Hand-over after visiting a firm that hires out small packing machines

They want a benchtop heated oil filler with one needle. The operator holds a cartridge under it and starts each dose with a pedal or button. Their customers fill thick oils in short runs, and units come back knocked, sticky and run by people who skipped the instructions. They would take about 200 a year. It is a middle-priced machine: sturdiness and quick turnround between hires matter more than the lowest price.

What it has to do:
- Hold 1,200 ml of oil and heat it to 120 °C at most. Going from 20 to 80 °C should take under an hour.
- Dose 0.2 to 5 ml, set in steps of 0.01 ml, repeating within 2% at 1 ml.
- Fill 1,000 cartridges of 1 ml an hour with oil of 1 Pa·s at filling temperature, without dripping between doses.
- Take cartridges up to 100 mm tall, with openings from 2 mm.
- Run from 230 V at about 700 W.

What it has to fit:
- Standard Luer lock needles (ISO 80369-7), the firm's pedals with 6.35 mm plugs, and ordinary IEC C13 mains leads.
- A bench space 500 mm deep, 520 mm wide and 600 mm high.
- Two people carry it, so 40 kg at most.

Between hires, the depot must be able to take the oil container away to wash, even when it is full, without a spill. Parts that wear must be replaceable with hand tools. One emergency stop must end both movement and heating, and the machine must not restart by itself when that stop is released.

How it meters, heats and is built is open, and so are processes and suppliers.

# The design

**What the oil asks for**

I start at the needle. A 2 mm opening admits a 16 gauge cannula, 1.65 mm outside and 1.2 mm inside. A thousand cartridges an hour leaves 3.6 s for each, so I want 1 ml out in 0.7 s, or 1.43 ml/s. Through 41 mm of that bore, oil of 1 Pa·s loses 128 × 1 × 0.041 × 1.43e-6 / (π × 0.0012⁴) = 1.2 MPa, or 12 bar. I design for 20 bar, because oil is often cooler than its setting.

Air pressure and a timed valve would be cheap, but the dose would follow the viscosity, and so the temperature. A plunger pump displaces a fixed volume. At 12 mm nominal, ground to 11.94, it moves 0.112 ml per millimetre, so 5 ml takes 44.7 mm of a 50 mm stroke. An 8 mm plunger would need 99 mm and a much taller drive. With a 20 mm one, 0.2 ml would be only 0.64 mm of travel, and 20 bar would push back with 628 N.

A piston that wipes its bore needs a long honed barrel. Mine runs free in a 15 mm bore and touches only an O-ring with its PTFE back-up ring and a PTFE bush, at the barrel's top under a gland nut. The barrel's port lies at its highest point, just under that O-ring, so air leaves first.

**Tank, pump and needle within 600 mm**

Cartridges of 100 mm need room for a hand, so the needle tip stands 175 mm above the bench and 128 mm above the tray's rim. Stacking tank, pump drive and valve on one axis would add the drive's length of about 250 mm and reach 770 mm. I put the pump beside the tank instead, with the valve under the tank and the needle 37 mm in front of it. The machine ends at 520 mm.

Two 9.53 mm side frames, a cross plate between them, a floor and a deck form the skeleton, all of 6061 plate. The cross plate carries the plunger drive and the floor carries the pump, so the dosing force closes between these two. At 650 N, 70 mm ahead of the cross plate, 100 mm of the floor's width sees 45.5 N·m / 1,050 mm³ = 43 MPa.

**Driving the plunger and the valve**

At 20 bar the plunger needs 224 N, or 230 N with a little seal drag. On a 12 × 4 ball screw at 90% that is 0.16 N·m. A 1.2 N·m stepper gives about 840 N at half its holding torque. I set its driver to 1.1 A, which limits the push to about 650 N, or 58 bar with the needle blocked. One full step is 0.02 mm, or 0.0022 ml.

The plunger hangs 40 mm in front of the screw. Even the motor's full 1,700 N makes only 68 N·m there, and the size 15 rail slider bears 100. The plunger's head floats sideways in a yoke, so the rail cannot bind it. The arm behind the yoke sees 650 N × 19 mm / 341 mm³ = 36 MPa.

Spring check valves need few parts, but they close slowly in thick oil and prevent suck-back. I use a driven rotary valve: a hardened, chromed rotor in a hardened liner, joining the barrel to the tank or to the needle. A short reverse stroke then breaks the oil thread. There are 46° of land between the ports and the rotor's port spans 39°, so one shuts before the other opens. I allow 20 N of seal drag at 6 mm radius, or 0.12 N·m, against 0.32 N·m rated. The blocked-needle thrust, 5.8 MPa × 113 mm² = 660 N, goes into a thrust ball bearing.

**Heating a tank that lifts out**

Heaters fixed to the tank would trail wires to the sink. So the tank is a plain welded 316 vessel that stands in a slit aluminium jacket, and a hand knob draws the jacket on to it. In the 99.2 mm bore, 1,200 ml stands about 155 mm high, and the rim leaves room for expansion. A sprung poppet in the outlet shuts within 4.7 mm of lift, while the spigot's O-ring still seals. A folding wire bail carries the tank away.

Mats of 300 and 150 W heat the jacket. Two 100 W cartridges heat a block round the barrel, and an aluminium shoe and sleeve lead that heat down to the needle's hub. Oil, tank and jacket take about 4 kJ/K, so 60 K needs 240 kJ, or 9 minutes at 450 W without losses. Thick oil mixes poorly, so the real time will be longer. One probe under the tank sets the oil's temperature. Each heated zone also has a 140 °C hand-reset cut-out, and phenolic spacers hold both zones off the frame.

Below the hub, 35 mm of cannula stand out of that heat. Oil cools there in a pause, and bare steel can burn a careless finger. So a PTFE tube, 3.2 mm outside and 25 mm long, grips the cannula under the hub and leaves nearly 10 mm to enter the cartridge. For a deeper opening the depot cuts it shorter. A hot-surface sign sticks on the pump window, right above the needle. The controller pushes the first dose after a pause out slowly; how slowly depends on the oil and is to be tested.

**Making 200 a year**

At this volume I avoid tooling. Plates are laser-cut and milled, panels laser-cut and bent where they need it, and round parts turned. The tank is TIG-welded from turned pieces and polished tube. Only the tray's silicone mat earns a mould, a simple two-plate one. Folded sheet would be lighter for the side covers, but hire units get knocked, so I mill them from 12.7 mm plate, pocketed to a 4.2 mm wall.

I buy the motors with encoders, drivers, ball screw, rail, bearings, seals, heaters, supply and touch screen. The controller board is our own.

**Wiring, assembly and depot work**

The electrics sit on one sheet chassis in the column, behind the rear panel. Motor and signal cables pass the cross plate through grommets, except the screen's, which lies over the deck, and each heated zone has its own M12 plug. The stop button drops a 24 V relay, which cuts the motor drivers and, through a contactor, the heaters. A separate reset button must pick it up again.

The plunger drive is built up as one unit and set on the cross plate first, and the ball nut's screws are tightened only once the carriage is on its rail. Pump, valve and jacket follow, then the frames, base, electrics and covers. The tank, its clamp knob, the needle and the drip tray come last.

For service, the plunger draws up through a notch in the deck once the top cover and its own cap are off. The gland nut and the seals are then reached through the side frame's opening, with the head's side cover off. The valve's rotor and liner draw out once the tank, the head's far side cover, the valve motor with its bracket and coupling, the liner's set screw and the valve's cap are out of the way.

**Against the brief**

- Size: met. It is 460 mm wide, 520 mm high and about 413 mm deep from the base to the mains switch. That leaves 87 mm behind it for the mains and pedal plugs, to be tried with the firm's own leads. Lifting the tank out takes about 770 mm of height, so under a low shelf the machine must first be drawn forward.
- Mass: met, at 33 kg.
- Tank: met, 1,200 ml with room for hot oil.
- Temperature: the heaters and cut-outs suit 120 °C. Holding it, and the hour's warm-up, are to be tested.
- Dose and steps: met, with 5.6 ml in a full stroke and 0.0022 ml per motor step.
- Repeatability of 2%: to be tested. I estimate that the valve's fits pass a few tenths of a percent. The plunger's head has 0.04 to 0.26 mm of end play, or up to 0.029 ml, which the controller must take up before the valve turns to the needle.
- Output: the machine's share is 0.7 s to draw, 0.7 s to dose and 0.4 s for the valve. That leaves 1.8 s of each 3.6 s for the suck-back and the hand, to be tested with operators.
- Oil of 1 Pa·s: met by calculation, 12 bar against 20.
- Dripping: to be tested.
- Cartridges: met, 128 mm clear and a 1.65 mm cannula.
- Power: not shown yet. The heaters take 650 W, and the 50 W left for the electronics is my estimate, to be measured. Short peaks go higher. If normal running does too, the controller must heat the two zones in turn.
- Needles, pedal and mains lead: met, by an ISO 80369-7 Luer lock adapter, a 6.35 mm socket and a C14 inlet.
- Full tank out without a spill: not met yet. The poppet holds the oil only as long as the tank is carried upright, since the lid is a loose cap. A few drops from below the poppet's seal may run out of the spigot. They fall back to the socket while the tank is drawn up, and then into a shallow steel cup, 110 mm inside, which is to come with each machine and go under the tank's 101.6 mm foot as it leaves. Before release, the lid must lock down on a seal, with a vent that shuts by itself when the tank tips; both are still to be worked out.
- Wear parts with hand tools: met. The time it takes is to be tested.
- Emergency stop: met as wired, with a separate reset. A welded contact in its relay or in the heaters' contactor would go unnoticed, though, so both need force-guided contacts that are checked at each reset.
- Sturdiness and quick turnround: not shown. Knocks and transport are to be tested, and a full clean between hires timed.
- Price: not costed.

One more weak spot needs work before release. There is no relief valve, so a blocked needle relies on the driver's current limit. The barrel needs one that opens a little above the stalled motor's 58 bar, lest it shorten doses unseen, and leads back to the tank's side of the valve; any leakage counts against the dose, and the needle's Luer lock is to be tested at that pressure. Its seat and passages are to be worked out. The model has neither this valve, nor the locking lid, nor the steel cup yet.

The others stay open too, and are still to be put to the firm. The needle's tip stays bare, and so do the lowest 11 mm of its metal hub, below the guard, where a spanner must reach its square; the hub is heated and burns at a touch. The PTFE tube, though it gives off heat more slowly than steel, gets nearly as hot as the oil and can still burn a finger that rests on it; the sign warns of all three, but people who skip instructions may miss it. A sprung shield that the cartridge pushes up must be worked out to cover them. The plunger has no brake; if it sinks in a test with the current off, its drive needs one, for which room must still be found, as the motor's encoder ends 3 mm under the hood. The valve block's passages are cleaned by flushing, which costs the depot some oil and time at each change; how much is to be measured and put to the firm.

design.py (build123d, millimetres) builds the pieces and their assembly, and ends with product, the parts list, where each made piece names the folder of its shop programs. Its other words: bodies: what moves as one, the first standing still; joins: how the copies of a body hold; joints: a tree, each at 0 in the pose drawn; after: joints that move first; holds_by: the pair that keeps a setting, or hand, or load; loose: taken away before the rest moves; flexible: thin and springy; stops: copies that meet at the end of a range; couples: gears, screws, belts and cables; followers: pushed along until they touch; springs: their two ends; cables: drawn only; order: each copy with the way it comes from, and how far; show: about six seconds of the product at work; comes_out: pulls right out; along: threaded on before the wire is fixed; in_place: wound, tied or threaded where it sits; carries: the load of its use; yearly: how many are made in a year; spec: the ratings, loads, sizes and flows of such a product; aside: pushed off its place meanwhile; drives: what moves each axis; tools: tool points with their payload; unit: two parts of one bought reducer or screw; tolerances: datums, sizes and fits that matter, by piece. Part 1 of 5:

FILE: design.py
"""Benchtop heated cartridge oil filler: a 1,200 ml tank, a rotary selector valve and a ball-screw plunger pump under white covers."""
import math
from dataclasses import dataclass, replace
from functools import cache

from build123d import *

# x runs from the needle toward the column, whose front is x = 0. Outlines are corners (u, v) or (u, v, radius).

UP, DOWN, TO_REAR, TO_FRONT, TO_FAR, TO_NEAR = (0, 0, 1), (0, 0, -1), (1, 0, 0), (-1, 0, 0), (0, 1, 0), (0, -1, 0)
SIDES = (-1, 1)
ON, UNDER = (Align.CENTER, Align.CENTER, Align.MIN), (Align.CENTER, Align.CENTER, Align.MAX)

# ---------------------------------------------------------------- holes and outlines

PITCH = {2.5: 0.45, 3: 0.5, 4: 0.7, 5: 0.8, 6: 1, 8: 1.25}
CLEARANCE = {2.5: 2.9, 3: 3.4, 4: 4.5, 5: 5.5, 6: 6.6, 8: 9}
POINT = math.tan(math.radians(20))  # height of a 140 degree drill point, for each mm of radius
LEAD_IN = 0.5  # chamfer at the mouth of every reamed or bored hole


@dataclass(frozen=True)
class Holes:
    """Like holes: their mouths, the way they go in, and their size."""
    name: str
    spots: list
    into: tuple
    d: float
    depth: float
    kind: str = "drilled"  # or tapped, reamed, bored, flat
    blind: bool = False
    sink: tuple = (0, 0)  # counterbore, diameter and depth
    pitch: float = 0
    run_on: float = 0  # how much further the first drill goes
    cone: float = 0  # diameter of a 90 degree countersink

    @property
    def pilot(self):
        return {"tapped": round(self.d - self.pitch + 0.01, 1), "reamed": round(self.d - 0.2, 1)}.get(self.kind, self.d)


def clear(name, spots, into, m, depth, sink=(0, 0)):
    return Holes(name, spots, into, CLEARANCE[m], depth, sink=sink)


def tapped(name, spots, into, m, depth, blind=True, pitch=None, run_on=None, sink=(0, 0)):
    pitch = pitch or PITCH[m]
    return Holes(name, spots, into, m, depth, "tapped", blind, sink, pitch, run_on or 3 * pitch)


def reamed(name, spots, into, d, depth, blind=True):
    return Holes(name, spots, into, d, depth, "reamed", blind, run_on=0.6)


def bored(name, spots, into, d, depth, blind=True):
    return Holes(name, spots, into, d, depth, "bored", blind)


def mouths(holes, down=0):
    """A place in each hole, with z pointing out of it."""
    return [Location(Plane(Vector(spot) + Vector(holes.into) * down, z_dir=-Vector(holes.into))) for spot in holes.spots]


def seats(holes):
    """Where the screw heads bear."""
    return mouths(holes, holes.sink[1])


def drill(*groups):
    """Cuts these holes in the part that is being built."""
    for holes in groups:
        with Locations(*mouths(holes)):
            Cylinder(holes.d / 2, holes.depth, align=UNDER, mode=Mode.SUBTRACT)
            if holes.sink[1]:
                Cylinder(holes.sink[0] / 2, holes.sink[1], align=UNDER, mode=Mode.SUBTRACT)
            if holes.cone:
                Cone(holes.d / 2, holes.cone / 2, (holes.cone - holes.d) / 2, align=UNDER, mode=Mode.SUBTRACT)
            if holes.kind in ("reamed", "bored"):
                Cone(holes.d / 2, holes.d / 2 + LEAD_IN, LEAD_IN, align=UNDER, mode=Mode.SUBTRACT)
        if holes.blind and holes.kind not in ("bored", "flat"):
            radius = holes.pilot / 2
            with Locations(*mouths(holes, holes.depth + holes.run_on)):
                Cone(0, radius, radius * POINT, align=UNDER, mode=Mode.SUBTRACT)
                if holes.run_on:
                    Cylinder(radius, holes.run_on, align=ON, mode=Mode.SUBTRACT)


def handed(holes, side):
    """The holes of a near piece (side -1) as they lie in its mirror image (side 1)."""
    flip = lambda p: (p[0], -side * p[1], p[2])
    return replace(holes, spots=[flip(p) for p in holes.spots], into=flip(holes.into))


def rect(u0, u1, v0, v1, radius=0):
    return [(u0, v0, radius), (u1, v0, radius), (u1, v1, radius), (u0, v1, radius)]


def square(half):
    return [(a * half, b * half) for a, b in ((-1, -1), (1, -1), (1, 1), (-1, 1))]


def both_sides(half):
    """An outline that is symmetric about v = 0, from its one half."""
    return half + [(u, -v, *radius) for u, v, *radius in reversed(half)]


def outline(corners):
    """The face within these corners."""
    if sum(a[0] * b[1] - a[1] * b[0] for a, b in zip(corners, corners[1:] + corners[:1])) < 0:
        corners = corners[::-1]
    with BuildSketch() as shape:
        Polygon(*[corner[:2] for corner in corners], align=None)
        for u, v, *radius in corners:
            if any(radius):
                fillet(shape.vertices().sort_by_distance((u, v, 0))[0], radius[0])
    return shape.sketch


def strip(line, thickness):
    """The section of a bent sheet. The line is its outside, bends to the left, and carries the inside radii."""
    points = [Vector(corner[:2]) for corner in line]
    lefts = [Vector(0, 0, 1).cross(b - a).normalized() for a, b in zip(points, points[1:])]
    mitres = [lefts[0], *((a + b) / (1 + a.dot(b)) for a, b in zip(lefts, lefts[1:])), lefts[-1]]
    inside = [(*tuple(p + m * thickness)[:2], *corner[2:]) for p, m, corner in zip(points, mitres, line)]
    return outline([(u, v, *[r + thickness for r in radius]) for u, v, *radius in line] + inside[::-1])


def lathe_section(outside, inside=None):
    """Half the section of a turned piece, from its outside and its bore as (radius, z), both rising."""
    inside = inside or [(0, outside[0][1]), (0, outside[-1][1])]
    return Plane.XZ * outline(outside + inside[::-1])


def seal_groove(radius, z):
    """The groove for an O-ring of 1.5 cord, squeezed by a fifth, as part of a rising profile."""
    root = round(radius, 1) - GROOVE_DEPTH
    return [(radius, z - GROOVE_W / 2), (root, z - GROOVE_W / 2), (root, z + GROOVE_W / 2), (radius, z + GROOVE_W / 2)]


# ---------------------------------------------------------------- stock and main sizes

SHEET, HEAVY_SHEET, THIN_PLATE, PLATE, FRAME_T, COVER_T, BASE_T = 1.9, 3.04, 4.76, 7.94, 9.53, 12.7, 12.7
GROOVE_W, GROOVE_DEPTH, CORD = 2, 1.2, 1.5
DOWEL_D, DOWEL_L = 4, 16
DOWEL_PRESS, DOWEL_SLIP = DOWEL_D - 0.02, DOWEL_D + 0.02
M4_SINK, M5_SINK, M4_CONE = (7.5, 4.5), (9.5, 5.5), 9
SLIDE_IN = 0.5  # room on each side of a bent, welded or laser-cut piece that goes between rigid ones
CLINCH = {3: (4.2, 6.3, 1.5), 4: (5.4, 7.9, 2)}  # hole, body and height of a clinch nut
WAY_D = 20  # hole for a grommet
CLIP_D, CLIP_T, CLIP_W, CLIP_SCREW = 6, 1.2, 10, 11  # P-clip: its loop, its band, and from the cable to the screw

HEIGHT, WIDTH = 520, 460
FOOT_H = 8
BASE_TOP = FOOT_H + BASE_T
INNER = 168  # from the middle to the inside of a side frame
FRAME_Y = INNER + FRAME_T
EDGE_Y = INNER + FRAME_T / 2
PANEL_Y = FRAME_Y - 0.25
BASE_FRONT, NOSE_FRONT, NOSE_BACK, HEAD_FRONT, HEAD_BACK, REAR = -270, -230, -211, -209, -7, 139
HEAD_BOTTOM, BEVEL_Z, NOSE_BOTTOM, SEAM_LOW, SEAM_HIGH, TOP = 234, 274, 381, 462, 464, 496
BEVEL_X = 13
FRAME_FRONT, FRAME_STEP, FRAME_REAR, FRAME_TOP = HEAD_FRONT + 0.5 + SHEET, 5, REAR - SHEET - 2.3, 479
FLOOR_TOP, DECK_TOP = 243, 478
FLOOR_BOTTOM, DECK_BOTTOM = FLOOR_TOP - PLATE, DECK_TOP - PLATE

TANK_X, NEEDLE_AHEAD, NEEDLE_TIP = -136, 37, 175
NEEDLE_X = TANK_X - NEEDLE_AHEAD
VALVE_Z, PUMP_Y = 266, -96  # valve axis and plunger axis
SCREW_BEHIND, SCREW_OFF_PLATE, LEAD = 40, 30, 4
SCREW_X = TANK_X + SCREW_BEHIND
CROSS_X = SCREW_X + SCREW_OFF_PLATE
CROSS_MID = CROSS_X + FRAME_T / 2
STROKE, OVERRUN, VALVE_TURN = 50, 2, 90  # 44.7 mm give 5 ml; the limit sensors switch within 1.1 of the stroke's ends
HALF_TRAVEL = STROKE / 2 + OVERRUN

# ---------------------------------------------------------------- covers

EDGE_BREAK, COVER_ROUND, COVER_WALL = 1, 12, 4.2  # the other cut edges that a hand meets are broken 0.25
COVER_SINK, BIG_SINK = (9.5, COVER_T - COVER_WALL), (15, 9.5)
HEAD_SCREWS = [(x, z) for x in (-176, -41) for z in (242, 453)]
COLUMN_SCREWS = [(9.5, 82), (9.5, 443)]
COLUMN_BOLT = (47, 45)
TOP_SCREWS = [(-176, 472), (86, 472)]
NOTCH_Z, NOTCH_LONG, NOTCH_SHORT, NOTCH_DEPTH = 347, 96, 56, 12
VENT_FIRST, VENT_LEAN, VENT_PITCH, VENT_COUNT, VENT_W = (-88.5, 473.5), (14, 18.5), 5.87, 20, 2.4
NOSE_RADIUS = 20


def cover_holes(spots):
    return clear("cover screws", [(x, -COVER_T, z) for x, z in spots], TO_FAR, 4, COVER_T, COVER_SINK)


HEAD_SIDE = [(HEAD_FRONT + BEVEL_X, HEAD_BOTTOM, 3), (HEAD_BACK, HEAD_BOTTOM, 2), (HEAD_BACK, NOTCH_Z - NOTCH_LONG / 2, 3),
             (HEAD_BACK - NOTCH_DEPTH, NOTCH_Z - NOTCH_SHORT / 2, 5), (HEAD_BACK - NOTCH_DEPTH, NOTCH_Z + NOTCH_SHORT / 2, 5),
             (HEAD_BACK, NOTCH_Z + NOTCH_LONG / 2, 3), (HEAD_BACK, SEAM_LOW, 2), (HEAD_FRONT, SEAM_LOW, 2), (HEAD_FRONT, BEVEL_Z, 10)]
HEAD_SIDE_POCKETS = [rect(-194, -112, 253, 442, 10), rect(-106, -26, 253, 442, 10)]  # a rib between them
HEAD_SIDE_HOLES = [cover_holes(HEAD_SCREWS)]

COLUMN_SIDE = [(0, FOOT_H, 2), (REAR, FOOT_H, 9), (REAR, SEAM_LOW, 3), (0, SEAM_LOW, 2)]
COLUMN_SIDE_POCKETS = [rect(20, 124, 60, 252, 10), rect(20, 124, 258, 452, 10)]
COLUMN_SIDE_HOLES = [cover_holes(COLUMN_SCREWS), clear("lower bolt", [(COLUMN_BOLT[0], -COVER_T, COLUMN_BOLT[1])], TO_FAR, 8, COVER_T, BIG_SINK)]

CHEEK = [(NOSE_FRONT, NOSE_BOTTOM, 4), (NOSE_BACK, NOSE_BOTTOM, 1.5), (NOSE_BACK, SEAM_HIGH, 2.5), (REAR, SEAM_HIGH, 1.5), (REAR, TOP, 3), (NOSE_FRONT, TOP, NOSE_RADIUS)]
WELD_LIP, WELD_RELIEF = 3.5, 10.5  # a groove behind the seam leaves a lip that heats up with the hood's sheet
LIP_X, LIP_Z, RELIEF_ENDS = NOSE_FRONT + WELD_LIP, TOP - WELD_LIP, (NOSE_BOTTOM + 14, REAR - 14)
CHEEK_POCKETS = [rect(-98, 46, 468, 493.8, 5),  # thins the wall behind the vents
                 [(LIP_X, RELIEF_ENDS[0], 5.1), (LIP_X + WELD_RELIEF, RELIEF_ENDS[0], 5.1), (LIP_X + WELD_RELIEF, LIP_Z - WELD_RELIEF, NOSE_RADIUS - WELD_LIP - WELD_RELIEF),
                  (RELIEF_ENDS[1], LIP_Z - WELD_RELIEF, 5.1), (RELIEF_ENDS[1], LIP_Z, 5.1), (LIP_X, LIP_Z, NOSE_RADIUS - WELD_LIP)]]
CHEEK_HOLES = [cover_holes(TOP_SCREWS)]
VENTS = [(VENT_FIRST[0] + k * VENT_PITCH, VENT_FIRST[1]) for k in range(VENT_COUNT)]

NECK_D, LID_D, LID_H, LID_ROUND = 92, 99, 12, 4
NECK_FLANGE = 124  # it lies sunk in the hood
LID_Z = HEIGHT - LID_H
SCREEN_Z, SCREEN_GLASS, SCREEN_CASE = 430, (121, 76), (142, 84, 12)  # 5 inch panel
SCREEN_FIXING = [(a * 66, b * 34) for a in SIDES for b in SIDES]
HOOD_LINE = [(REAR, SEAM_HIGH), (REAR, TOP, 2), (NOSE_FRONT, TOP, NOSE_RADIUS - SHEET), (NOSE_FRONT, NOSE_BOTTOM, 2), (NOSE_BACK - 1, NOSE_BOTTOM)]
HOOD_WINDOW = rect(-SCREEN_GLASS[0] / 2 - 0.5, SCREEN_GLASS[0] / 2 + 0.5, SCREEN_Z - SCREEN_GLASS[1] / 2 - 0.5, SCREEN_Z + SCREEN_GLASS[1] / 2 + 0.5, 1)
HOOD_NECK = Holes("neck", [(TANK_X, 0, TOP)], DOWN, NECK_FLANGE + 1.5, SHEET)
HOOD_SCREEN = clear("screen screws", [(NOSE_FRONT, y, SCREEN_Z + z) for y, z in SCREEN_FIXING], TO_REAR, 3, SHEET)

# The front of the head, with its pump window and controls
FRONT_X = FRAME_FRONT - SHEET
FRONT_LINE = [(FRONT_X, SEAM_LOW), (FRONT_X, BEVEL_Z, 2), (FRONT_X + BEVEL_X, HEAD_BOTTOM)]
FRONT_SCREW_Z = (292, 370, 445)
PANE_T, PANE = 3, rect(-121, 121, 278, 379, 6)
PANE_SCREWS = [(y, z) for y in (-115, 115) for z in (288, 371)]
STOP_AT, START_AT, RESET_AT = (145, 345), (-145, 345), (-145, 312)
STOP_D, BUTTON_D = 22, 19
CLAMP_Y, CLAMP_Z = 57, 350  # the knob that clamps the tank
SIGN_AT, SIGN_SIDE, SIGN_T = (0, 292), 30, 0.3  # hot-surface sign on the window, right above the needle
FRONT_BOND_AT = (120, 420)  # behind the nose
FRONT_CUTS = [rect(-107, 107, 288, 370, 6)]
FRONT_SCREWS = clear("panel screws", [(FRONT_X, s * EDGE_Y, z) for s in SIDES for z in FRONT_SCREW_Z], TO_REAR, 4, SHEET)
FRONT_NUTS = Holes("clinch nuts", [(FRAME_FRONT, y, z) for y, z in PANE_SCREWS], TO_FRONT, CLINCH[3][0], SHEET)
FRONT_STOP = Holes("stop button", [(FRONT_X, *STOP_AT)], TO_REAR, STOP_D + 0.3, SHEET)
FRONT_BUTTONS = Holes("start and reset", [(FRONT_X, *START_AT), (FRONT_X, *RESET_AT)], TO_REAR, BUTTON_D + 0.2, SHEET)
FRONT_BOND = clear("earth screw", [(FRONT_X, *FRONT_BOND_AT)], TO_REAR, 4, SHEET)
FRONT_HOLES = [FRONT_SCREWS, FRONT_NUTS, FRONT_STOP, FRONT_BUTTONS, FRONT_BOND]
PANE_HOLES = Holes("window screws", [(-PANE_T, y, z) for y, z in PANE_SCREWS], TO_REAR, 4, PANE_T)
PANE_CLAMP = Holes("clamp knob", [(-PANE_T, CLAMP_Y, CLAMP_Z)], TO_REAR, 15, PANE_T)

COLUMN_FRONT = rect(-PANEL_Y, PANEL_Y, BASE_TOP + SLIDE_IN, HEAD_BOTTOM - SLIDE_IN, 1)
COLUMN_FRONT_Z = (34, 130, 220)
COLUMN_FRONT_HOLES = clear("panel screws", [(-HEAVY_SHEET, s * EDGE_Y, z) for s in SIDES for z in COLUMN_FRONT_Z], TO_REAR, 4, HEAVY_SHEET)

# The back of the column, with the IEC C14 inlet, an 80 mm fan and the pedal socket
REAR_PANEL = rect(-PANEL_Y, PANEL_Y, FOOT_H, SEAM_LOW, 2)
REAR_SCREW_Z = (52, 180, 310, 440)
INLET_AT, INLET_CUT, INLET_SCREW = (120, 100), (27.5, 47.5), 20
FAN_AT, FAN_SIZE, FAN_T, FAN_PITCH, FAN_BORE = (-60, 120), 80, 25, 71.5, 76.4
PEDAL_AT, JACK_D = (-130, 150), 9
REAR_BOND_AT = (70, 70)  # its own earth screw
GRILLE_SLOT, GRILLE_PITCH = 4.5, 7
GRILLE = [(z, round(math.sqrt((FAN_BORE / 2) ** 2 - z ** 2))) for z in (k * GRILLE_PITCH for k in range(-4, 5))]
REAR_CUTS = [rect(INLET_AT[0] - INLET_CUT[0] / 2, INLET_AT[0] + INLET_CUT[0] / 2, INLET_AT[1] - INLET_CUT[1] / 2, INLET_AT[1] + INLET_CUT[1] / 2, 2),
             *[rect(FAN_AT[0] - half, FAN_AT[0] + half, FAN_AT[1] + z - GRILLE_SLOT / 2, FAN_AT[1] + z + GRILLE_SLOT / 2, 2) for z, half in GRILLE]]
REAR_SCREWS = clear("panel screws", [(SHEET, s * EDGE_Y, z) for s in SIDES for z in REAR_SCREW_Z], TO_FRONT, 4, SHEET)
REAR_FAN = clear("fan screws", [(SHEET, FAN_AT[0] + y, FAN_AT[1] + z) for y, z in square(FAN_PITCH / 2)], TO_FRONT, 4, SHEET)
REAR_NUTS = Holes("clinch nuts", [(0, INLET_AT[0] + s * INLET_SCREW, INLET_AT[1]) for s in SIDES], TO_REAR, CLINCH[3][0], SHEET)
REAR_BOND = clear("earth screw", [(SHEET, *REAR_BOND_AT)], TO_FRONT, 4, SHEET)
REAR_HOLES = [REAR_SCREWS, REAR_FAN, REAR_NUTS, REAR_BOND, Holes("pedal socket", [(SHEET, *PEDAL_AT)], TO_FRONT, JACK_D + 0.2, SHEET)]

# ---------------------------------------------------------------- base and tray

WAIST, BASE_ROUND = 187, 2
BASE = both_sides([(BASE_FRONT, -WIDTH / 2, 48), (-202, -WIDTH / 2, 50), (-152, -WAIST, 70), (-0.5, -WAIST, 2.5),
                   (-0.5, -INNER - 3, 5), (12, -INNER - 3, 5), (19, -FRAME_Y, 5), (FRAME_REAR, -FRAME_Y, 3)])  # the relief clears the column side
FRAME_BOLT_X, FRAME_DOWEL_X = (28, 62, 92, 122), 44
TRAY_L, TRAY_W, TRAY_H, TRAY_RIM, TRAY_FLOOR, TRAY_BEVEL = 222, 318, 26, 9, 5, 18
TRAY_AT = (-226, -177)  # its near front corner
TRAY = rect(0, TRAY_L, 0, TRAY_W, 6)
LUG_BACK, LUG_L, LUG_SLOPE, LUG_OUT, LUG_PIN_D, LUG_PIN_L = 202, 28, 8, 20, 10, 24  # the pin locates the lug
LUG = [(LUG_BACK - LUG_L - LUG_SLOPE, 0, 0.5), (LUG_BACK - LUG_L, -LUG_OUT, 1), (LUG_BACK, -LUG_OUT, 1), (LUG_BACK, 0, 0.5)]
LUG_PIN, LUG_SCREWS = (180.5, TRAY_H / 2), [(190.5, TRAY_H / 2 + s * 8.3) for s in SIDES]
LUG_HOLES = [reamed("pin", [(LUG_PIN[0], -LUG_OUT, LUG_PIN[1])], TO_FAR, LUG_PIN_D - 0.03, LUG_OUT, blind=False),
             clear("screws", [(x, -LUG_OUT, z) for x, z in LUG_SCREWS], TO_FAR, 2.5, LUG_OUT, (5, 4.5))]
TRAY_HOLES = [Holes("lug pin", [(LUG_PIN[0], 0, LUG_PIN[1])], TO_FAR, LUG_PIN_D + 0.1, 4.5, blind=True),
              tapped("lug screws", [(x, 0, z) for x, z in LUG_SCREWS], TO_FAR, 2.5, 5.5)]
POST_D, POST_H = 9, 22
POST_AT = (TRAY_AT[0] + LUG_BACK + POST_D / 2 + 0.1, TRAY_AT[1] - POST_D / 2 - 0.1)
POST = [(POST_D / 2 - 0.3, 0), (POST_D / 2, 0.3), (POST_D / 2, POST_H - 1), (POST_D / 2 - 1, POST_H)]
POST_THREAD = tapped("screw", [(0, 0, 0)], UP, 4, 9)
MAT_T, MAT_GAP, RIB_H, RIB_W, RIB_PITCH, RIB_COUNT, RIB_MARGIN = 2, 0.6, 1, 2.6, 4.5, 42, 9


def tray_hollow(gap=0):
    low, x1, y1 = TRAY_RIM + gap, TRAY_L - TRAY_RIM - gap, TRAY_W - TRAY_RIM - gap
    return [(low + TRAY_BEVEL, low, 5), (x1, low, 5), (x1, y1, 5), (low, y1, 5), (low, low + TRAY_BEVEL, 5)]


BASE_BOLTS = Holes("frame screws", [(x, s * EDGE_Y, 0) for s in SIDES for x in FRAME_BOLT_X], UP, 5.8, BASE_T)
BASE_DOWELS = reamed("near frame's dowel", [(FRAME_DOWEL_X, -EDGE_Y, BASE_T)], DOWN, DOWEL_SLIP, BASE_T, blind=False)
DOWEL_SLOT, DOWEL_SLOT_DEPTH = (4.1, 5.5), 9  # the far frame's dowel stands in a slot, which takes up the frames' spacing
BASE_SLOT = rect(FRAME_DOWEL_X - DOWEL_SLOT[0] / 2, FRAME_DOWEL_X + DOWEL_SLOT[0] / 2, EDGE_Y - DOWEL_SLOT[1] / 2, EDGE_Y + DOWEL_SLOT[1] / 2, 1.9)
BASE_FEET = tapped("feet", [(x, s * y, 0) for x, y in ((-228, 182), (112, 138)) for s in SIDES], UP, 5, 8.3)
BASE_POST = clear("tray stop", [(*POST_AT, 0)], UP, 4, BASE_T)
BASE_HOLES = [BASE_BOLTS, BASE_DOWELS, BASE_FEET, BASE_POST]

# ---------------------------------------------------------------- pump and valve, about the valve's centre

BLOCK_HALF, BLOCK_LOW, BLOCK_HIGH, BLOCK_NOSE, BLOCK_FAR, BLOCK_STEP = 14, -16, 18, -51, 30, -16
BLOCK_NEAR = PUMP_Y - BLOCK_HALF
SPACER_H, SPACER_SEAT = VALVE_Z + BLOCK_LOW - FLOOR_TOP, (9, 1)  # the spacers sit in recesses at both ends, and so locate the pump
SPACER_R, SPACER_L = SPACER_SEAT[0] / 2 - 0.04, SPACER_H + 2 * SPACER_SEAT[1]
SPACER = [(SPACER_R - 0.3, 0), (SPACER_R, 0.3), (SPACER_R, SPACER_L - 0.3), (SPACER_R - 0.3, SPACER_L)]
ROTOR_D, JOURNAL_D, STEM_D, FLAT = 12, 8, 6, 0.5
BEARING_D, BEARING_W = 22, 7  # 708A, at the screw
VALVE_BEARING_D, VALVE_BEARING_W = 16, 5  # thrust bearing F8-16M; it bears 660 N with the needle blocked, and no side load
SEAT_D = JOURNAL_D + 0.005  # k5, where an inner ring is pressed on
PROUD = 0.3  # outer rings and the valve's liner stand out of their seats by more than their length varies, so that the cap clamps them
LINER_D, LINER_HEAD_D, LINER_END, LINER_SEAL, LINER_HEAD, LINER_SCREW, LINER_TOP = 18, 22, -24, 8, 14, 21, BLOCK_FAR + PROUD
ROTOR_SHOULDER = LINER_TOP - VALVE_BEARING_W
TANK_SOCKET, BARREL_SOCKET, SOCKET_DEPTH, SPIGOT_L, STUB_L = 14, 20, 9, 8.5, 6
RISER_D, RISER_BORE, RISER_OFF, RISER_SOCKET = 9, 4.5, 17, 7
RISER_Y, STUB_FLOOR = PUMP_Y + RISER_OFF, BLOCK_HIGH - STUB_L - 0.5
TANK_PORT, NEEDLE_PORT, ROTOR_PORT = 4, 5, 4  # 46 degrees of land lie between the ports, and the rotor's spans 39: one shuts before the other opens
PORT_M, PLUG_THREAD, NOZZLE_SEAL_SEAT = 8, 9.5, 11.2
PLUG_WELL = (13, 18)  # this plug is sunk up to the riser's port, so that no air lodges behind it
CAP_HALF, CAP_SCREW, CAP_BORE = 14, 10, 17
CAP = rect(-CAP_HALF, CAP_HALF, -CAP_HALF, CAP_HALF, 3)
CAP_SCREWS = clear("screws", [(x, y, HEAVY_SHEET) for x, y in square(CAP_SCREW)], DOWN, 3, HEAVY_SHEET)
CAP_HOLES = [CAP_SCREWS, Holes("shaft", [(0, 0, HEAVY_SHEET)], DOWN, CAP_BORE, HEAVY_SHEET)]
VALVE_CAP_HOLES = [CAP_SCREWS, Holes("stem", [(0, 0, HEAVY_SHEET)], DOWN, JOURNAL_D + 1, HEAVY_SHEET)]
PUMP_FEET = [(-8, PUMP_Y - 8), (8, PUMP_Y - 8), (-42, 21), (8.5, 10)]
SOCKET_SCREWS = square(10)[::2]
TIE_SCREWS = square(10)  # they hold the barrel down on the block against the oil's pressure
SHOE_ON_HEATER, SHOE_ON_VALVE, SHOE_THREAD = [(-26.5, PUMP_Y - 4), (-26.5, -46)], [(-21, 7)], 8.5
HEATER_SCREWS = [(PUMP_Y + 12, -10), (-32, -10), (-52, 11)]
VALVE_BLOCK = [(-BLOCK_HALF, BLOCK_NEAR, 1), (BLOCK_HALF, BLOCK_NEAR, 1), (BLOCK_HALF, BLOCK_FAR, 1), (BLOCK_NOSE, BLOCK_FAR, 3), (BLOCK_NOSE, BLOCK_STEP, 3), (-BLOCK_HALF, BLOCK_STEP, 7)]
BLOCK_PLUGS = [tapped("barrel passage", [(0, BLOCK_NEAR + PLUG_WELL[1], 0)], TO_FAR, PORT_M, PLUG_THREAD, pitch=1, run_on=37),
               tapped("needle passage plug", [(BLOCK_NOSE, 0, 0)], TO_REAR, PORT_M, PLUG_THREAD, pitch=1)]
NOZZLE_PORT = tapped("nozzle port", [(-NEEDLE_AHEAD, 0, BLOCK_LOW + GROOVE_DEPTH)], UP, PORT_M, 10.3, pitch=1)
LINER_SET = tapped("liner's set screw", [(0, LINER_SCREW, BLOCK_HIGH)], DOWN, 4, BLOCK_HIGH - LINER_HEAD_D / 2 + 0.5, blind=False)
VALVE_BLOCK_HOLES = [
    bored("tank socket's seat", [(0, 0, BLOCK_HIGH)], DOWN, TANK_SOCKET, BLOCK_HIGH - STUB_FLOOR),
    Holes("tank port", [(0, 0, STUB_FLOOR)], DOWN, TANK_PORT, 4, blind=True),
    tapped("tank socket's screws", [(x, y, BLOCK_HIGH) for x, y in SOCKET_SCREWS], DOWN, 3, 7),
    bored("barrel socket", [(0, PUMP_Y, BLOCK_HIGH)], DOWN, BARREL_SOCKET, SOCKET_DEPTH),
    bored("riser socket", [(0, RISER_Y, BLOCK_HIGH)], DOWN, RISER_D, RISER_SOCKET),
    Holes("riser port", [(0, RISER_Y, BLOCK_HIGH - RISER_SOCKET)], DOWN, RISER_BORE, BLOCK_HIGH - RISER_SOCKET, blind=True),
    LINER_SET,
    Holes("nozzle's O-ring", [(-NEEDLE_AHEAD, 0, BLOCK_LOW)], UP, NOZZLE_SEAL_SEAT, GROOVE_DEPTH, "flat", True),
    NOZZLE_PORT,
    tapped("feet", [(x, y, BLOCK_LOW) for x, y in PUMP_FEET], UP, 4, 6.5, sink=SPACER_SEAT),
    tapped("heat shoe screw", [(x, y, BLOCK_LOW) for x, y in SHOE_ON_VALVE], UP, 4, SHOE_THREAD),
    tapped("tie screws", [(x, PUMP_Y + y, BLOCK_HIGH) for x, y in TIE_SCREWS], DOWN, 4, 10.2),
    Holes("plug's well", [(0, BLOCK_NEAR, 0)], TO_FAR, *PLUG_WELL, "flat", True),
    *BLOCK_PLUGS,
    Holes("needle passage", [(BLOCK_NOSE, 0, 0)], TO_REAR, NEEDLE_PORT, 44, blind=True),
    tapped("heating block screws", [(-BLOCK_HALF, y, z) for y, z in HEATER_SCREWS], TO_REAR, 4, 7.2),
    bored("liner's head", [(0, BLOCK_FAR, 0)], TO_NEAR, LINER_HEAD_D, BLOCK_FAR - LINER_HEAD),
    bored("liner", [(0, LINER_HEAD, 0)], TO_NEAR, LINER_D, LINER_HEAD - LINER_END + 0.5),
    Holes("barrel passage", [(0, LINER_END - 0.5, 0)], TO_NEAR, 8, 22, blind=True),
    tapped("cap screws", [(x, BLOCK_FAR, z) for x, z in square(CAP_SCREW)], TO_NEAR, 3, 6)]

# The rotor is hard-chromed, and floats in a hardened liner that is honed right through. The two are the wear parts, and draw out under the valve's cap.
# Only the fits inside and outside the liner part the tank's port from the needle's, so both are held close: the liner slides in the block at H6/g5
LINER_R, LINER_HEAD_R, LINER_RELIEF, LINER_RECESS = LINER_D / 2 - 0.005, LINER_HEAD_D / 2 - 0.15, (LINER_D / 2 - 0.3, 1.6), ROTOR_SHOULDER - 1
LINER = [(LINER_R - 0.6, LINER_END), (LINER_R, LINER_END + 0.6), *seal_groove(LINER_R, LINER_SEAL), (LINER_R, LINER_HEAD - LINER_RELIEF[1]), (LINER_RELIEF[0], LINER_HEAD - LINER_RELIEF[1]),
         (LINER_RELIEF[0], LINER_HEAD), (LINER_HEAD_R, LINER_HEAD), (LINER_HEAD_R, LINER_TOP - 0.3), (LINER_HEAD_R - 0.3, LINER_TOP)]
LINER_INSIDE = [(ROTOR_D / 2, LINER_END), (ROTOR_D / 2, LINER_RECESS - 1.5), (ROTOR_D / 2 + 0.6, LINER_RECESS), (VALVE_BEARING_D / 2 + 0.5, LINER_RECESS), (VALVE_BEARING_D / 2 + 0.5, LINER_TOP)]
LINER_PORTS = [Holes("tank port", [(0, -LINER_R, 0)], TO_FAR, TANK_PORT, 4), Holes("needle port", [(-LINER_R, 0, 0)], TO_REAR, NEEDLE_PORT, 4)]
LINER_FLAT_W = 9.5  # the set screw on this flat keeps the ports in line
CHROME = 0.01  # it brings the rotor's play to 0.02, which passes about 0.3% of a dose
ROTOR_R, ROTOR_JOURNAL_R, ROTOR_TIP, ROTOR_SEAL, ROTOR_END = ROTOR_D / 2 - 0.01 - CHROME, JOURNAL_D / 2 - 0.01 - CHROME, LINER_END + 0.5, 19, 46
ROTOR_STEM_R = STEM_D / 2 - CHROME  # chromed, it is h7 in the coupling's bore
ROTOR = [(ROTOR_R - 0.6, ROTOR_TIP), (ROTOR_R, ROTOR_TIP + 0.6), *seal_groove(ROTOR_R, ROTOR_SEAL), (ROTOR_R, ROTOR_SHOULDER), (ROTOR_JOURNAL_R, ROTOR_SHOULDER),
         (ROTOR_JOURNAL_R, BLOCK_FAR + 1), (ROTOR_STEM_R, BLOCK_FAR + 2), (ROTOR_STEM_R, ROTOR_END - 0.5), (ROTOR_STEM_R - 0.5, ROTOR_END)]
STEM_FLAT_L = 10
ROTOR_PASSAGE = Holes("passage", [(0, 0, ROTOR_TIP)], UP, 6, 1.5 - ROTOR_TIP, blind=True)
ROTOR_CROSS = Holes("port", [(-ROTOR_R, 0, 0)], TO_REAR, ROTOR_PORT, 5.5, blind=True)

# The plunger displaces oil in a wider bore and touches only its seal and the PTFE bush, both at the barrel's top.
# The barrel's only port lies at its highest point, under the O-ring, and a riser joins it to the valve. Air leaves first at every dose,
# and a full stroke of 5.6 ml sweeps the 4.4 ml of passages: the pump primes itself through the needle, with the covers shut.
PLUNGER_D, PLUNGER_L, PLUNGER_HEAD, PLUNGER_PIP, PLUNGER_UNDERCUT = 12, 87, (15, 4), (5, 0.5), (11, 2)  # it is pushed on the pip, along its axis
PLUNGER_R, PLUNGER_SHANK, PLUNGER_FACE = PLUNGER_D / 2 - 0.03, PLUNGER_L - PLUNGER_HEAD[1], PLUNGER_L - PLUNGER_PIP[1]
PLUNGER = [(PLUNGER_R - 0.5, 0), (PLUNGER_R, 1.2), (PLUNGER_R, PLUNGER_SHANK - PLUNGER_UNDERCUT[1]), (PLUNGER_UNDERCUT[0] / 2, PLUNGER_SHANK - PLUNGER_UNDERCUT[1]), (PLUNGER_UNDERCUT[0] / 2, PLUNGER_SHANK),
           (PLUNGER_HEAD[0] / 2, PLUNGER_SHANK), (PLUNGER_HEAD[0] / 2, PLUNGER_FACE - 0.4), (PLUNGER_HEAD[0] / 2 - 0.4, PLUNGER_FACE), (PLUNGER_PIP[0] / 2, PLUNGER_FACE), (PLUNGER_PIP[0] / 2, PLUNGER_L)]
BLOCK_TOP = VALVE_Z + BLOCK_HIGH
PLUNGER_Z = BLOCK_TOP - 8 + HALF_TRAVEL
BARREL_BORE, BARREL_LAND, BARREL_ROOF, BARREL_H, GLAND_M, GLAND_THREAD_L = 15, PLUNGER_D + 0.3, 46.5, 64, 20, 10
BARREL_BAR, FLANGE_Z, FLANGE_T = (28.575, 41.275), 33, 18
FLANGE_HALF, FLANGE_FAR = BARREL_BAR[0] / 2, BARREL_BAR[1] - BARREL_BAR[0] / 2
BUSH_D, BUSH_H, BUSH_BORE, BUSH_SLIT, BUSH_END_PLAY = 16, 12, PLUNGER_D + 0.04, 1.6, 0.5  # slit and end play take up its growth: 0.08 of play is left at 120 C
SPIGOT_SEAL, PLUNGER_SEAL, BARREL_PORT_Z, PORT_PLUG_M = -4.5, 48.5, 44.3, 5
BACK_UP_Z, BACK_UP_T = PLUNGER_SEAL + GROOVE_W / 2, 1  # a PTFE ring on the O-ring's dry side keeps it out of the gap between land and plunger
BARREL_SPIGOT, BUSH_Z = BARREL_SOCKET / 2 - 0.03, BARREL_H - BUSH_END_PLAY - BUSH_H
BARREL_LOW = [(BARREL_SPIGOT - 0.5, -SPIGOT_L), (BARREL_SPIGOT, 1 - SPIGOT_L), *seal_groove(BARREL_SPIGOT, SPIGOT_SEAL), (BARREL_SPIGOT, FLANGE_Z)]
BARREL_HIGH = [(GLAND_M / 2, FLANGE_Z + FLANGE_T), (GLAND_M / 2, BARREL_H - 0.8), (GLAND_M / 2 - 0.8, BARREL_H)]
PLUNGER_GROOVE, PLUNGER_GROOVE_R = [PLUNGER_SEAL - GROOVE_W / 2, BACK_UP_Z + BACK_UP_T], PLUNGER_D / 2 + GROOVE_DEPTH
BARREL_INSIDE = [(BARREL_BORE / 2, -SPIGOT_L), (BARREL_BORE / 2, BARREL_ROOF), (BARREL_LAND / 2, BARREL_ROOF), (BARREL_LAND / 2, PLUNGER_GROOVE[0]),
                 *[(PLUNGER_GROOVE_R, z) for z in PLUNGER_GROOVE], (BARREL_LAND / 2, PLUNGER_GROOVE[1]), (BARREL_LAND / 2, BUSH_Z), (BUSH_D / 2, BUSH_Z),
                 (BUSH_D / 2, BARREL_H - 0.3), (BUSH_D / 2 + 0.3, BARREL_H)]
BARREL_TIES = clear("tie screws", [(x, y, FLANGE_Z + FLANGE_T) for x, y in TIE_SCREWS], DOWN, 4, FLANGE_T)
BARREL_PORT = tapped("port", [(0, FLANGE_FAR, BARREL_PORT_Z)], TO_NEAR, PORT_PLUG_M, 6, run_on=14.5)
BARREL_HOLES = [BARREL_TIES, Holes("riser port", [(0, RISER_OFF, FLANGE_Z)], UP, RISER_BORE, BARREL_PORT_Z - FLANGE_Z + 0.5, blind=True), BARREL_PORT,
                reamed("riser socket", [(0, RISER_OFF, FLANGE_Z)], UP, RISER_D, RISER_SOCKET)]
RISER_R, RISER_ENDS = RISER_D / 2 - 0.03, (-RISER_SOCKET + 0.1, FLANGE_Z + RISER_SOCKET)
RISER_SEALS = (RISER_ENDS[0] + 3, RISER_ENDS[1] - 3)
RISER = [(RISER_R - 0.4, RISER_ENDS[0]), (RISER_R, RISER_ENDS[0] + 0.8), *seal_groove(RISER_R, RISER_SEALS[0]), *seal_groove(RISER_R, RISER_SEALS[1]),
         (RISER_R, RISER_ENDS[1] - 0.8), (RISER_R - 0.4, RISER_ENDS[1])]
BUSH = [(BUSH_D / 2 - 0.4, 0), (BUSH_D / 2 - 0.015, 0.4), (BUSH_D / 2 - 0.015, BUSH_H)]
BUSH_INSIDE = [(BUSH_BORE / 2, 0), (BUSH_BORE / 2, BUSH_H - 0.4), (BUSH_BORE / 2 + 0.4, BUSH_H)]
GLAND_D, GLAND_SKIRT, GLAND_LIP, GLAND_BORE = 25, 8, 3, 13
GLAND = [(GLAND_D / 2 - 0.5, -GLAND_SKIRT), (GLAND_D / 2, 0.5 - GLAND_SKIRT), (GLAND_D / 2, GLAND_LIP - 0.8), (GLAND_D / 2 - 0.8, GLAND_LIP)]
GLAND_RELIEF = (GLAND_M + 0.4, 2.5)
GLAND_INSIDE = [(GLAND_M / 2, -GLAND_SKIRT), (GLAND_M / 2, -GLAND_RELIEF[1]), (GLAND_RELIEF[0] / 2, -GLAND_RELIEF[1]), (GLAND_RELIEF[0] / 2, 0), (GLAND_BORE / 2, 0), (GLAND_BORE / 2, GLAND_LIP)]

NOZZLE_Z = VALVE_Z + BLOCK_LOW  # its hexagon seats on the block, over an O-ring
NOZZLE_AF, NOZZLE_L, NOZZLE_THREAD, NOZZLE_RELIEF, LUER_M = 12.7, 17, 10, (6.6, 2), 6
NOZZLE = [(NOZZLE_RELIEF[0] / 2, 0), (NOZZLE_RELIEF[0] / 2, NOZZLE_RELIEF[1]), (PORT_M / 2, NOZZLE_RELIEF[1]), (PORT_M / 2, NOZZLE_THREAD - 0.8), (PORT_M / 2 - 0.8, NOZZLE_THREAD)]
NOZZLE_HOLES = [Holes("inlet", [(0, 0, NOZZLE_THREAD)], DOWN, 3.5, 18, blind=True), tapped("Luer adapter", [(0, 0, -NOZZLE_L)], UP, LUER_M, 7.5, run_on=2)]
# Luer lock, ISO 80369-7: the hub's lugs screw into the adapter's collar, which draws the cone in and jacks it off again.
LUER_TIP, LUER_MOUTH, LUER_TAPER, LUER_PROUD, LUER_THREAD = 3.98, 4.29, 0.06, 2.1, (7.8, 2.5)
LUER_HEX, LUER_COLLAR, LUER_L, LUER_STUD = (11, 4), 10.5, 12.5, 6
LUER_Z, LUER_IN = NOZZLE_Z - NOZZLE_L, (LUER_MOUTH - LUER_TIP) / LUER_TAPER
HUB_D, HUB_H, HUB_LUGS, HUB_GRIP, CANNULA_D, CANNULA_BORE = 6.5, 16, 3, (7, 9), 1.65, 1.2  # 16 gauge
HUB_TOP = LUER_Z - LUER_L + LUER_IN
CANNULA_SLEEVE = (3.2, 25)  # a PTFE tube under the hub keeps fingers off the steel, and leaves nearly 10 to enter the cartridge
# An aluminium shoe leads the heating block's heat under the valve's nose, and a sleeve takes it down round the nozzle to the hub.
HOT_SLEEVE_M, HOT_SLEEVE_D, HOT_SLEEVE_L, HOT_SLEEVE_BORES = 20, 18.5, 26.5, (13.5, 15.5)
HOT_SLEEVE = [(HOT_SLEEVE_D / 2 - 0.5, -HOT_SLEEVE_L), (HOT_SLEEVE_D / 2, 0.5 - HOT_SLEEVE_L), (HOT_SLEEVE_D / 2, -THIN_PLATE - 0.75), (HOT_SLEEVE_M / 2, -THIN_PLATE), (HOT_SLEEVE_M / 2, -0.7), (HOT_SLEEVE_M / 2 - 0.7, 0)]
HOT_SLEEVE_INSIDE = [(HOT_SLEEVE_BORES[0] / 2, -HOT_SLEEVE_L), (HOT_SLEEVE_BORES[0] / 2, -NOZZLE_L - 0.5), (HOT_SLEEVE_BORES[1] / 2, -NOZZLE_L - 0.5), (HOT_SLEEVE_BORES[1] / 2, 0)]
GUARD_M, GUARD_PITCH, GUARD_D, GUARD_L, GUARD_THREAD, GUARD_RELIEF = 26, 1.5, 31, 14, 9, (23.8, 2.5)  # it lags the sleeve and keeps fingers off it; the hub's square stays free
GUARD = [(GUARD_D / 2 - 4, -GUARD_L), (GUARD_D / 2, -8), (GUARD_D / 2, 0), (GUARD_RELIEF[0] / 2, 0), (GUARD_RELIEF[0] / 2, GUARD_RELIEF[1]), (GUARD_M / 2, GUARD_RELIEF[1]),
         (GUARD_M / 2, GUARD_THREAD - 1), (GUARD_M / 2 - 1, GUARD_THREAD)]
GUARD_BORE, GUARD_MOUTH, GUARD_LIP = HOT_SLEEVE_D + 1, LUER_COLLAR + 1, 2
GUARD_INSIDE = [(GUARD_MOUTH / 2, -GUARD_L), (GUARD_MOUTH / 2, GUARD_LIP - GUARD_L), (GUARD_BORE / 2, GUARD_LIP - GUARD_L), (GUARD_BORE / 2, GUARD_THREAD)]

HEAT_FRONT, HEAT_NEAR, HEAT_MID, HEAT_FAR, HEAT_TOP = -38, PUMP_Y - 24, PUMP_Y + 24, -24, BLOCK_HIGH + FLANGE_Z
HEATER_D, HEATER_L, HEATER_X, HEATER_Z = 6.5, 40, -23, (1, 24)
CUTOUT_PITCH, PUMP_CUTOUT, PUMP_PROBE, PUMP_EARTH, PUMP_CLIP = 24, (PUMP_Y, 38), (-31, 12.5), (2, 32), (-1, 45)
HEAT_LEG = [(HEAT_NEAR, BLOCK_LOW, 2), (HEAT_FAR, BLOCK_LOW, 2), (HEAT_FAR, BLOCK_HIGH, 2), (HEAT_MID, BLOCK_HIGH, 10), (HEAT_MID, HEAT_TOP, 2), (HEAT_NEAR, HEAT_TOP, 2)]
HEAT_COLLAR = [(HEAT_NEAR, BLOCK_HIGH), (HEAT_MID, BLOCK_HIGH), (HEAT_MID, HEAT_TOP, 2), (HEAT_NEAR, HEAT_TOP, 2)]
HEAT_SCREWS = clear("screws", [(HEAT_FRONT, y, z) for y, z in HEATER_SCREWS], TO_REAR, 4, -HEAT_FRONT - BLOCK_HALF)
HEAT_BORES = reamed("heaters", [(HEATER_X, HEAT_NEAR, z) for z in HEATER_Z], TO_FAR, HEATER_D, HEATER_L)
HEAT_SET = tapped("heater set screws", [(HEAT_FRONT, HEAT_NEAR + 6, z) for z in HEATER_Z], TO_REAR, 4, 12.6, run_on=1.2)
HEATING_BLOCK_HOLES = [
    bored("barrel", [(0, PUMP_Y, HEAT_TOP)], DOWN, BARREL_SOCKET + 0.2, FLANGE_Z, blind=False),
    Holes("riser", [(0, RISER_Y, HEAT_TOP)], DOWN, RISER_D + 0.5, FLANGE_Z),
    Holes("tie screws", [(x, PUMP_Y + y, HEAT_TOP) for x, y in TIE_SCREWS], DOWN, 5, FLANGE_Z),
    tapped("heat shoe screws", [(x, y, BLOCK_LOW) for x, y in SHOE_ON_HEATER], UP, 4, SHOE_THREAD),
    HEAT_SCREWS, HEAT_SET, HEAT_BORES,
    tapped("cut-out", [(HEAT_FRONT, PUMP_CUTOUT[0] + s * CUTOUT_PITCH / 2, PUMP_CUTOUT[1]) for s in SIDES], TO_REAR, 3, 6.5),
    tapped("probe and earth", [(x, HEAT_NEAR, z) for x, z in (PUMP_PROBE, PUMP_EARTH)], TO_FAR, 4, 6.5),
    tapped("cable clip", [(PUMP_CLIP[0], HEAT_NEAR, PUMP_CLIP[1])], TO_FAR, 4, 9)]
SHOE = [(HEAT_FRONT, PUMP_Y - 12, 4), (-BLOCK_HALF - 1, PUMP_Y - 12, 4), (-BLOCK_HALF - 1, 14, 4), (BLOCK_NOSE, 14, 8), (BLOCK_NOSE, BLOCK_STEP, 8), (HEAT_FRONT, BLOCK_STEP - 14, 8)]
SHOE_SCREWS = Holes("screws", [(x, y, 0) for x, y in SHOE_ON_HEATER + SHOE_ON_VALVE], UP, CLEARANCE[4], THIN_PLATE, cone=M4_CONE)
SHOE_SLEEVE = tapped("nozzle sleeve", [(-NEEDLE_AHEAD, 0, 0)], UP, HOT_SLEEVE_M, THIN_PLATE, blind=False, pitch=1)

COUPLING_D, COUPLING_L, SET_IN = 20, 25, 5
STEM_WASHER, STEM_WASHER_Y = (6.4, 12, 1.6), LINER_TOP + HEAVY_SHEET  # PTFE; the coupling meets it when the pump draws
VALVE_COUPLING_Y, VALVE_MOTOR_Y, BRACKET_T, BRACKET_HALF = STEM_WASHER_Y + STEM_WASHER[2] + 0.1, 75, 8, 24
NEMA17 = dict(side=42.3, length=60, pitch=31, pilot=22, boss=2, shaft=5, reach=24, front=8, rear=9)

NEMA23 = dict(side=56.4, length=56, pitch=47.14, pilot=38.1, boss=1.6, shaft=8, reach=21, front=5, rear=14)
ENCODER_D, ENCODER_H = 34, 10
BRACKET_LOW, BRACKET_FEET = FLOOR_TOP - VALVE_Z, (-8, 8)
BRACKET = [(-BRACKET_HALF, BRACKET_LOW, 1), (BRACKET_HALF, BRACKET_LOW, 1), (BRACKET_HALF, BRACKET_HALF, 6), (-BRACKET_HALF, BRACKET_HALF, 6)]
BRACKET_SCREWS = clear("motor screws", [(x, -BRACKET_T, z) for x, z in square(NEMA17["pitch"] / 2)], TO_FAR, 3, BRACKET_T)
BRACKET_HOLES = [bored("motor pilot", [(0, 0, 0)], TO_NEAR, NEMA17["pilot"] + 0.1, BRACKET_T, blind=False), BRACKET_SCREWS,
                 tapped("feet", [(x, -BRACKET_T / 2, BRACKET_LOW) for x in BRACKET_FEET], UP, 4, 9.3)]

# ---------------------------------------------------------------- tank, jacket, neck and lid

# The socket lifts the tank so far over the valve that its foot clears the block
SOCKET_D, SOCKET_H, SOCKET_FLANGE, STUB_SEAL = 19, 17, (34.5, 4), -3.2
TANK_Z, TANK_SPIGOT = BLOCK_TOP + SOCKET_H, TANK_SOCKET / 2 - 0.03
SOCKET = [(TANK_SPIGOT - 0.5, -STUB_L), (TANK_SPIGOT, 0.8 - STUB_L), *seal_groove(TANK_SPIGOT, STUB_SEAL), (TANK_SPIGOT, 0), (SOCKET_FLANGE[0] / 2, 0), (SOCKET_FLANGE[0] / 2, SOCKET_FLANGE[1]),
          (SOCKET_D / 2, SOCKET_FLANGE[1]), (SOCKET_D / 2, SOCKET_H - 0.3), (SOCKET_D / 2 - 0.3, SOCKET_H)]
SOCKET_INSIDE = [(TANK_PORT / 2, -STUB_L), (TANK_PORT / 2, SOCKET_H - SOCKET_DEPTH), (TANK_SOCKET / 2, SOCKET_H - SOCKET_DEPTH), (TANK_SOCKET / 2, SOCKET_H - LEAD_IN), (TANK_SOCKET / 2 + LEAD_IN, SOCKET_H)]
SOCKET_HOLES = clear("screws", [(x, y, SOCKET_FLANGE[1]) for x, y in SOCKET_SCREWS], DOWN, 3, SOCKET_FLANGE[1])
TANK_D, TANK_WALL, TANK_SEAM, TANK_PILOT = 101.6, 1.2, 14, (99.6, 2)  # hygienic tube, its ends bored for the pilots of the bottom and the rim
TANK_BORE, PILOT_R, PILOT_L = TANK_D - 2 * TANK_WALL, TANK_PILOT[0] / 2 - 0.03, TANK_PILOT[1] - 0.2
RIM_Z, RIM_TOP = 479, HEIGHT - 2.5  # 1,200 ml grow to 1,285 when hot, and then stand 42 under the brim
TANK_TUBE_L = RIM_Z - TANK_Z - TANK_SEAM
TANK_TUBE = [(TANK_D / 2, 0), (TANK_D / 2, TANK_TUBE_L)]
TANK_TUBE_INSIDE = [(TANK_PILOT[0] / 2, 0), (TANK_PILOT[0] / 2, TANK_PILOT[1]), (TANK_BORE / 2, TANK_PILOT[1]),
                    (TANK_BORE / 2, TANK_TUBE_L - TANK_PILOT[1]), (TANK_PILOT[0] / 2, TANK_TUBE_L - TANK_PILOT[1]), (TANK_PILOT[0] / 2, TANK_TUBE_L)]
# The tank stands on a ring of the same tube, which reaches 2.3 below the shut poppet
TANK_FOOT_LOW, TANK_FOOT_SEAM = -16, 9
TANK_FOOT = [(TANK_D / 2 - 0.5, TANK_FOOT_LOW), (TANK_D / 2, TANK_FOOT_LOW + 1.5), (TANK_D / 2, TANK_FOOT_SEAM)]
TANK_FOOT_INSIDE = [(TANK_BORE / 2, TANK_FOOT_LOW), (TANK_BORE / 2, TANK_FOOT_SEAM - TANK_PILOT[1]), (TANK_PILOT[0] / 2, TANK_FOOT_SEAM - TANK_PILOT[1]), (TANK_PILOT[0] / 2, TANK_FOOT_SEAM)]
# The rim draws in to a thin throat, which holds the heat back from the neck that is screwed on to its top
THROAT_D, THROAT_WALL, SHOULDER_Z, COLLAR_D, COLLAR_Z, NECK_M, NECK_THREAD_Z = 74, 1, (3, 9), 78.4, (27, 29), 76, 31
RIM_H, MOUTH_R = RIM_TOP - RIM_Z, THROAT_D / 2 - THROAT_WALL
RIM = [(PILOT_R, -PILOT_L), (PILOT_R, 0), (TANK_D / 2, 0), (TANK_D / 2, SHOULDER_Z[0]), (COLLAR_D / 2, SHOULDER_Z[1]), (THROAT_D / 2, SHOULDER_Z[1]), (THROAT_D / 2, COLLAR_Z[0]),
       *[(COLLAR_D / 2, z) for z in COLLAR_Z], (THROAT_D / 2, COLLAR_Z[1]), (THROAT_D / 2, NECK_THREAD_Z), (NECK_M / 2, NECK_THREAD_Z), (NECK_M / 2, RIM_H - 0.7), (NECK_M / 2 - 0.7, RIM_H)]
RIM_INSIDE = [(PILOT_R - 0.6, -PILOT_L), (PILOT_R - 1.4, SHOULDER_Z[0] - 0.8), (MOUTH_R, SHOULDER_Z[1] - 1.2), (MOUTH_R, RIM_H - 0.3), (MOUTH_R + 0.3, RIM_H)]
# The socket's floor holds a poppet open. It shuts in 4.7 of lift, while the spigot's O-ring still seals
TANK_OUTLET, OUTLET_Z, TANK_SEAL, SPRING_ROOM, SPRING_ROOF = 6, 2.5, -6, 8.6, -1
OIL_PROBE_OFF, LAND_W, LAND_Z = 27, 12, 3  # the oil's probe presses on a flat land under the funnel, however the tank is turned
TANK_BOTTOM = [(TANK_SPIGOT - 0.5, -SPIGOT_L), (TANK_SPIGOT, 0.8 - SPIGOT_L), *seal_groove(TANK_SPIGOT, TANK_SEAL), (TANK_SPIGOT, 0), (11, 0), *[(OIL_PROBE_OFF + s * LAND_W / 2, LAND_Z) for s in SIDES],
               (PILOT_R, TANK_FOOT_SEAM - PILOT_L), (PILOT_R, TANK_FOOT_SEAM), (TANK_D / 2, TANK_FOOT_SEAM), (TANK_D / 2, TANK_SEAM), (PILOT_R, TANK_SEAM), (PILOT_R, TANK_SEAM + PILOT_L)]
TANK_FUNNEL = [(TANK_OUTLET / 2, OUTLET_Z), (PILOT_R - 1.4, 10), (PILOT_R - 0.6, TANK_SEAM + PILOT_L)]
TANK_BOTTOM_INSIDE = [(SPRING_ROOM / 2, -SPIGOT_L), (SPRING_ROOM / 2, SPRING_ROOF), (TANK_OUTLET / 2, SPRING_ROOF), *TANK_FUNNEL]
POPPET_LIFT, POPPET_FOOT, POPPET_RING, POPPET_PORT = 4.7, (8, 1), (4, 2), (3.8, 4.5)  # its O-ring's bore and cord; its cross hole's size and height
POPPET_R, POPPET_SEAL, SPRING_Z = TANK_OUTLET / 2 - 0.04, OUTLET_Z + POPPET_RING[1] / 2 + POPPET_LIFT, POPPET_FOOT[1] - SOCKET_DEPTH
POPPET_GROOVE, POPPET_TOP = [POPPET_SEAL + s * POPPET_RING[1] / 2 for s in SIDES], POPPET_SEAL + 3
POPPET = [(POPPET_FOOT[0] / 2, -SOCKET_DEPTH), (POPPET_FOOT[0] / 2, SPRING_Z), (POPPET_R, SPRING_Z), (POPPET_R, POPPET_GROOVE[0]), (POPPET_RING[0] / 2, POPPET_GROOVE[0]),
          (POPPET_RING[0] / 2, POPPET_GROOVE[1]), (POPPET_R, POPPET_GROOVE[1]), (POPPET_R, POPPET_TOP - 0.8), (POPPET_R - 0.8, POPPET_TOP)]
POPPET_HOLES = [Holes("bore", [(0, 0, -SOCKET_DEPTH)], UP, TANK_PORT, SOCKET_DEPTH + POPPET_PORT[1] + 0.5, blind=True),
                Holes("cross hole", [(-POPPET_R, 0, POPPET_PORT[1])], TO_REAR, POPPET_PORT[0], 2 * POPPET_R)]
SPRING = dict(wire=0.6, outer=7.8, active_coils=5, free_length=14, fitted_length=SPRING_ROOF - SPRING_Z)  # 4.3 N open, a third of the empty tank's weight
OIL_PROBE_EARS, OIL_PROBE_POST, OIL_PROBE_FLANGE, OIL_PROBE_TAIL, OIL_PROBE_TRAVEL = 15, 40, 1, 13, 3
OIL_PROBE_X, OIL_PROBE_Z = TANK_X + OIL_PROBE_OFF, FLOOR_TOP + OIL_PROBE_POST
# The jacket is slit, and a bolt across the slit draws it on to the tank; let go, it springs open and frees a tube that is 0.4 over size.
# It hangs by its closed side only, and is set true on a mandrel in the socket
JACKET_Z, JACKET_D, JACKET_BORE, JACKET_SLIT, BAND_D, BAND_H, CLAMP_BAND_H = 290, 115, TANK_D + 0.6, 4.76, 126, 14, 20
JACKET_L, CLAMP_UP = DECK_BOTTOM - SPACER_L + SPACER_SEAT[1] - JACKET_Z, CLAMP_Z - JACKET_Z
CLAMP_BAND = [CLAMP_UP + s * CLAMP_BAND_H / 2 for s in SIDES]
JACKET = [(JACKET_D / 2 - 0.8, 0), (JACKET_D / 2, 0.8), (JACKET_D / 2, CLAMP_BAND[0]), *[(BAND_D / 2, z) for z in CLAMP_BAND], (JACKET_D / 2, CLAMP_BAND[1]),
          (JACKET_D / 2, JACKET_L - BAND_H), (BAND_D / 2, JACKET_L - BAND_H), (BAND_D / 2, JACKET_L - 0.3), (BAND_D / 2 - 0.3, JACKET_L)]
JACKET_INSIDE = [(JACKET_BORE / 2, 0), (JACKET_BORE / 2, JACKET_L - 2), (JACKET_BORE / 2 + 0.8, JACKET_L)]
CLAMP_M, CLAMP_BOLT_L, CLAMP_SEAT, CLAMP_TUBE, CLAMP_WASHER = 6, 100, 15, (9.525, 1.5, 60), (6.4, 12, 1.6)
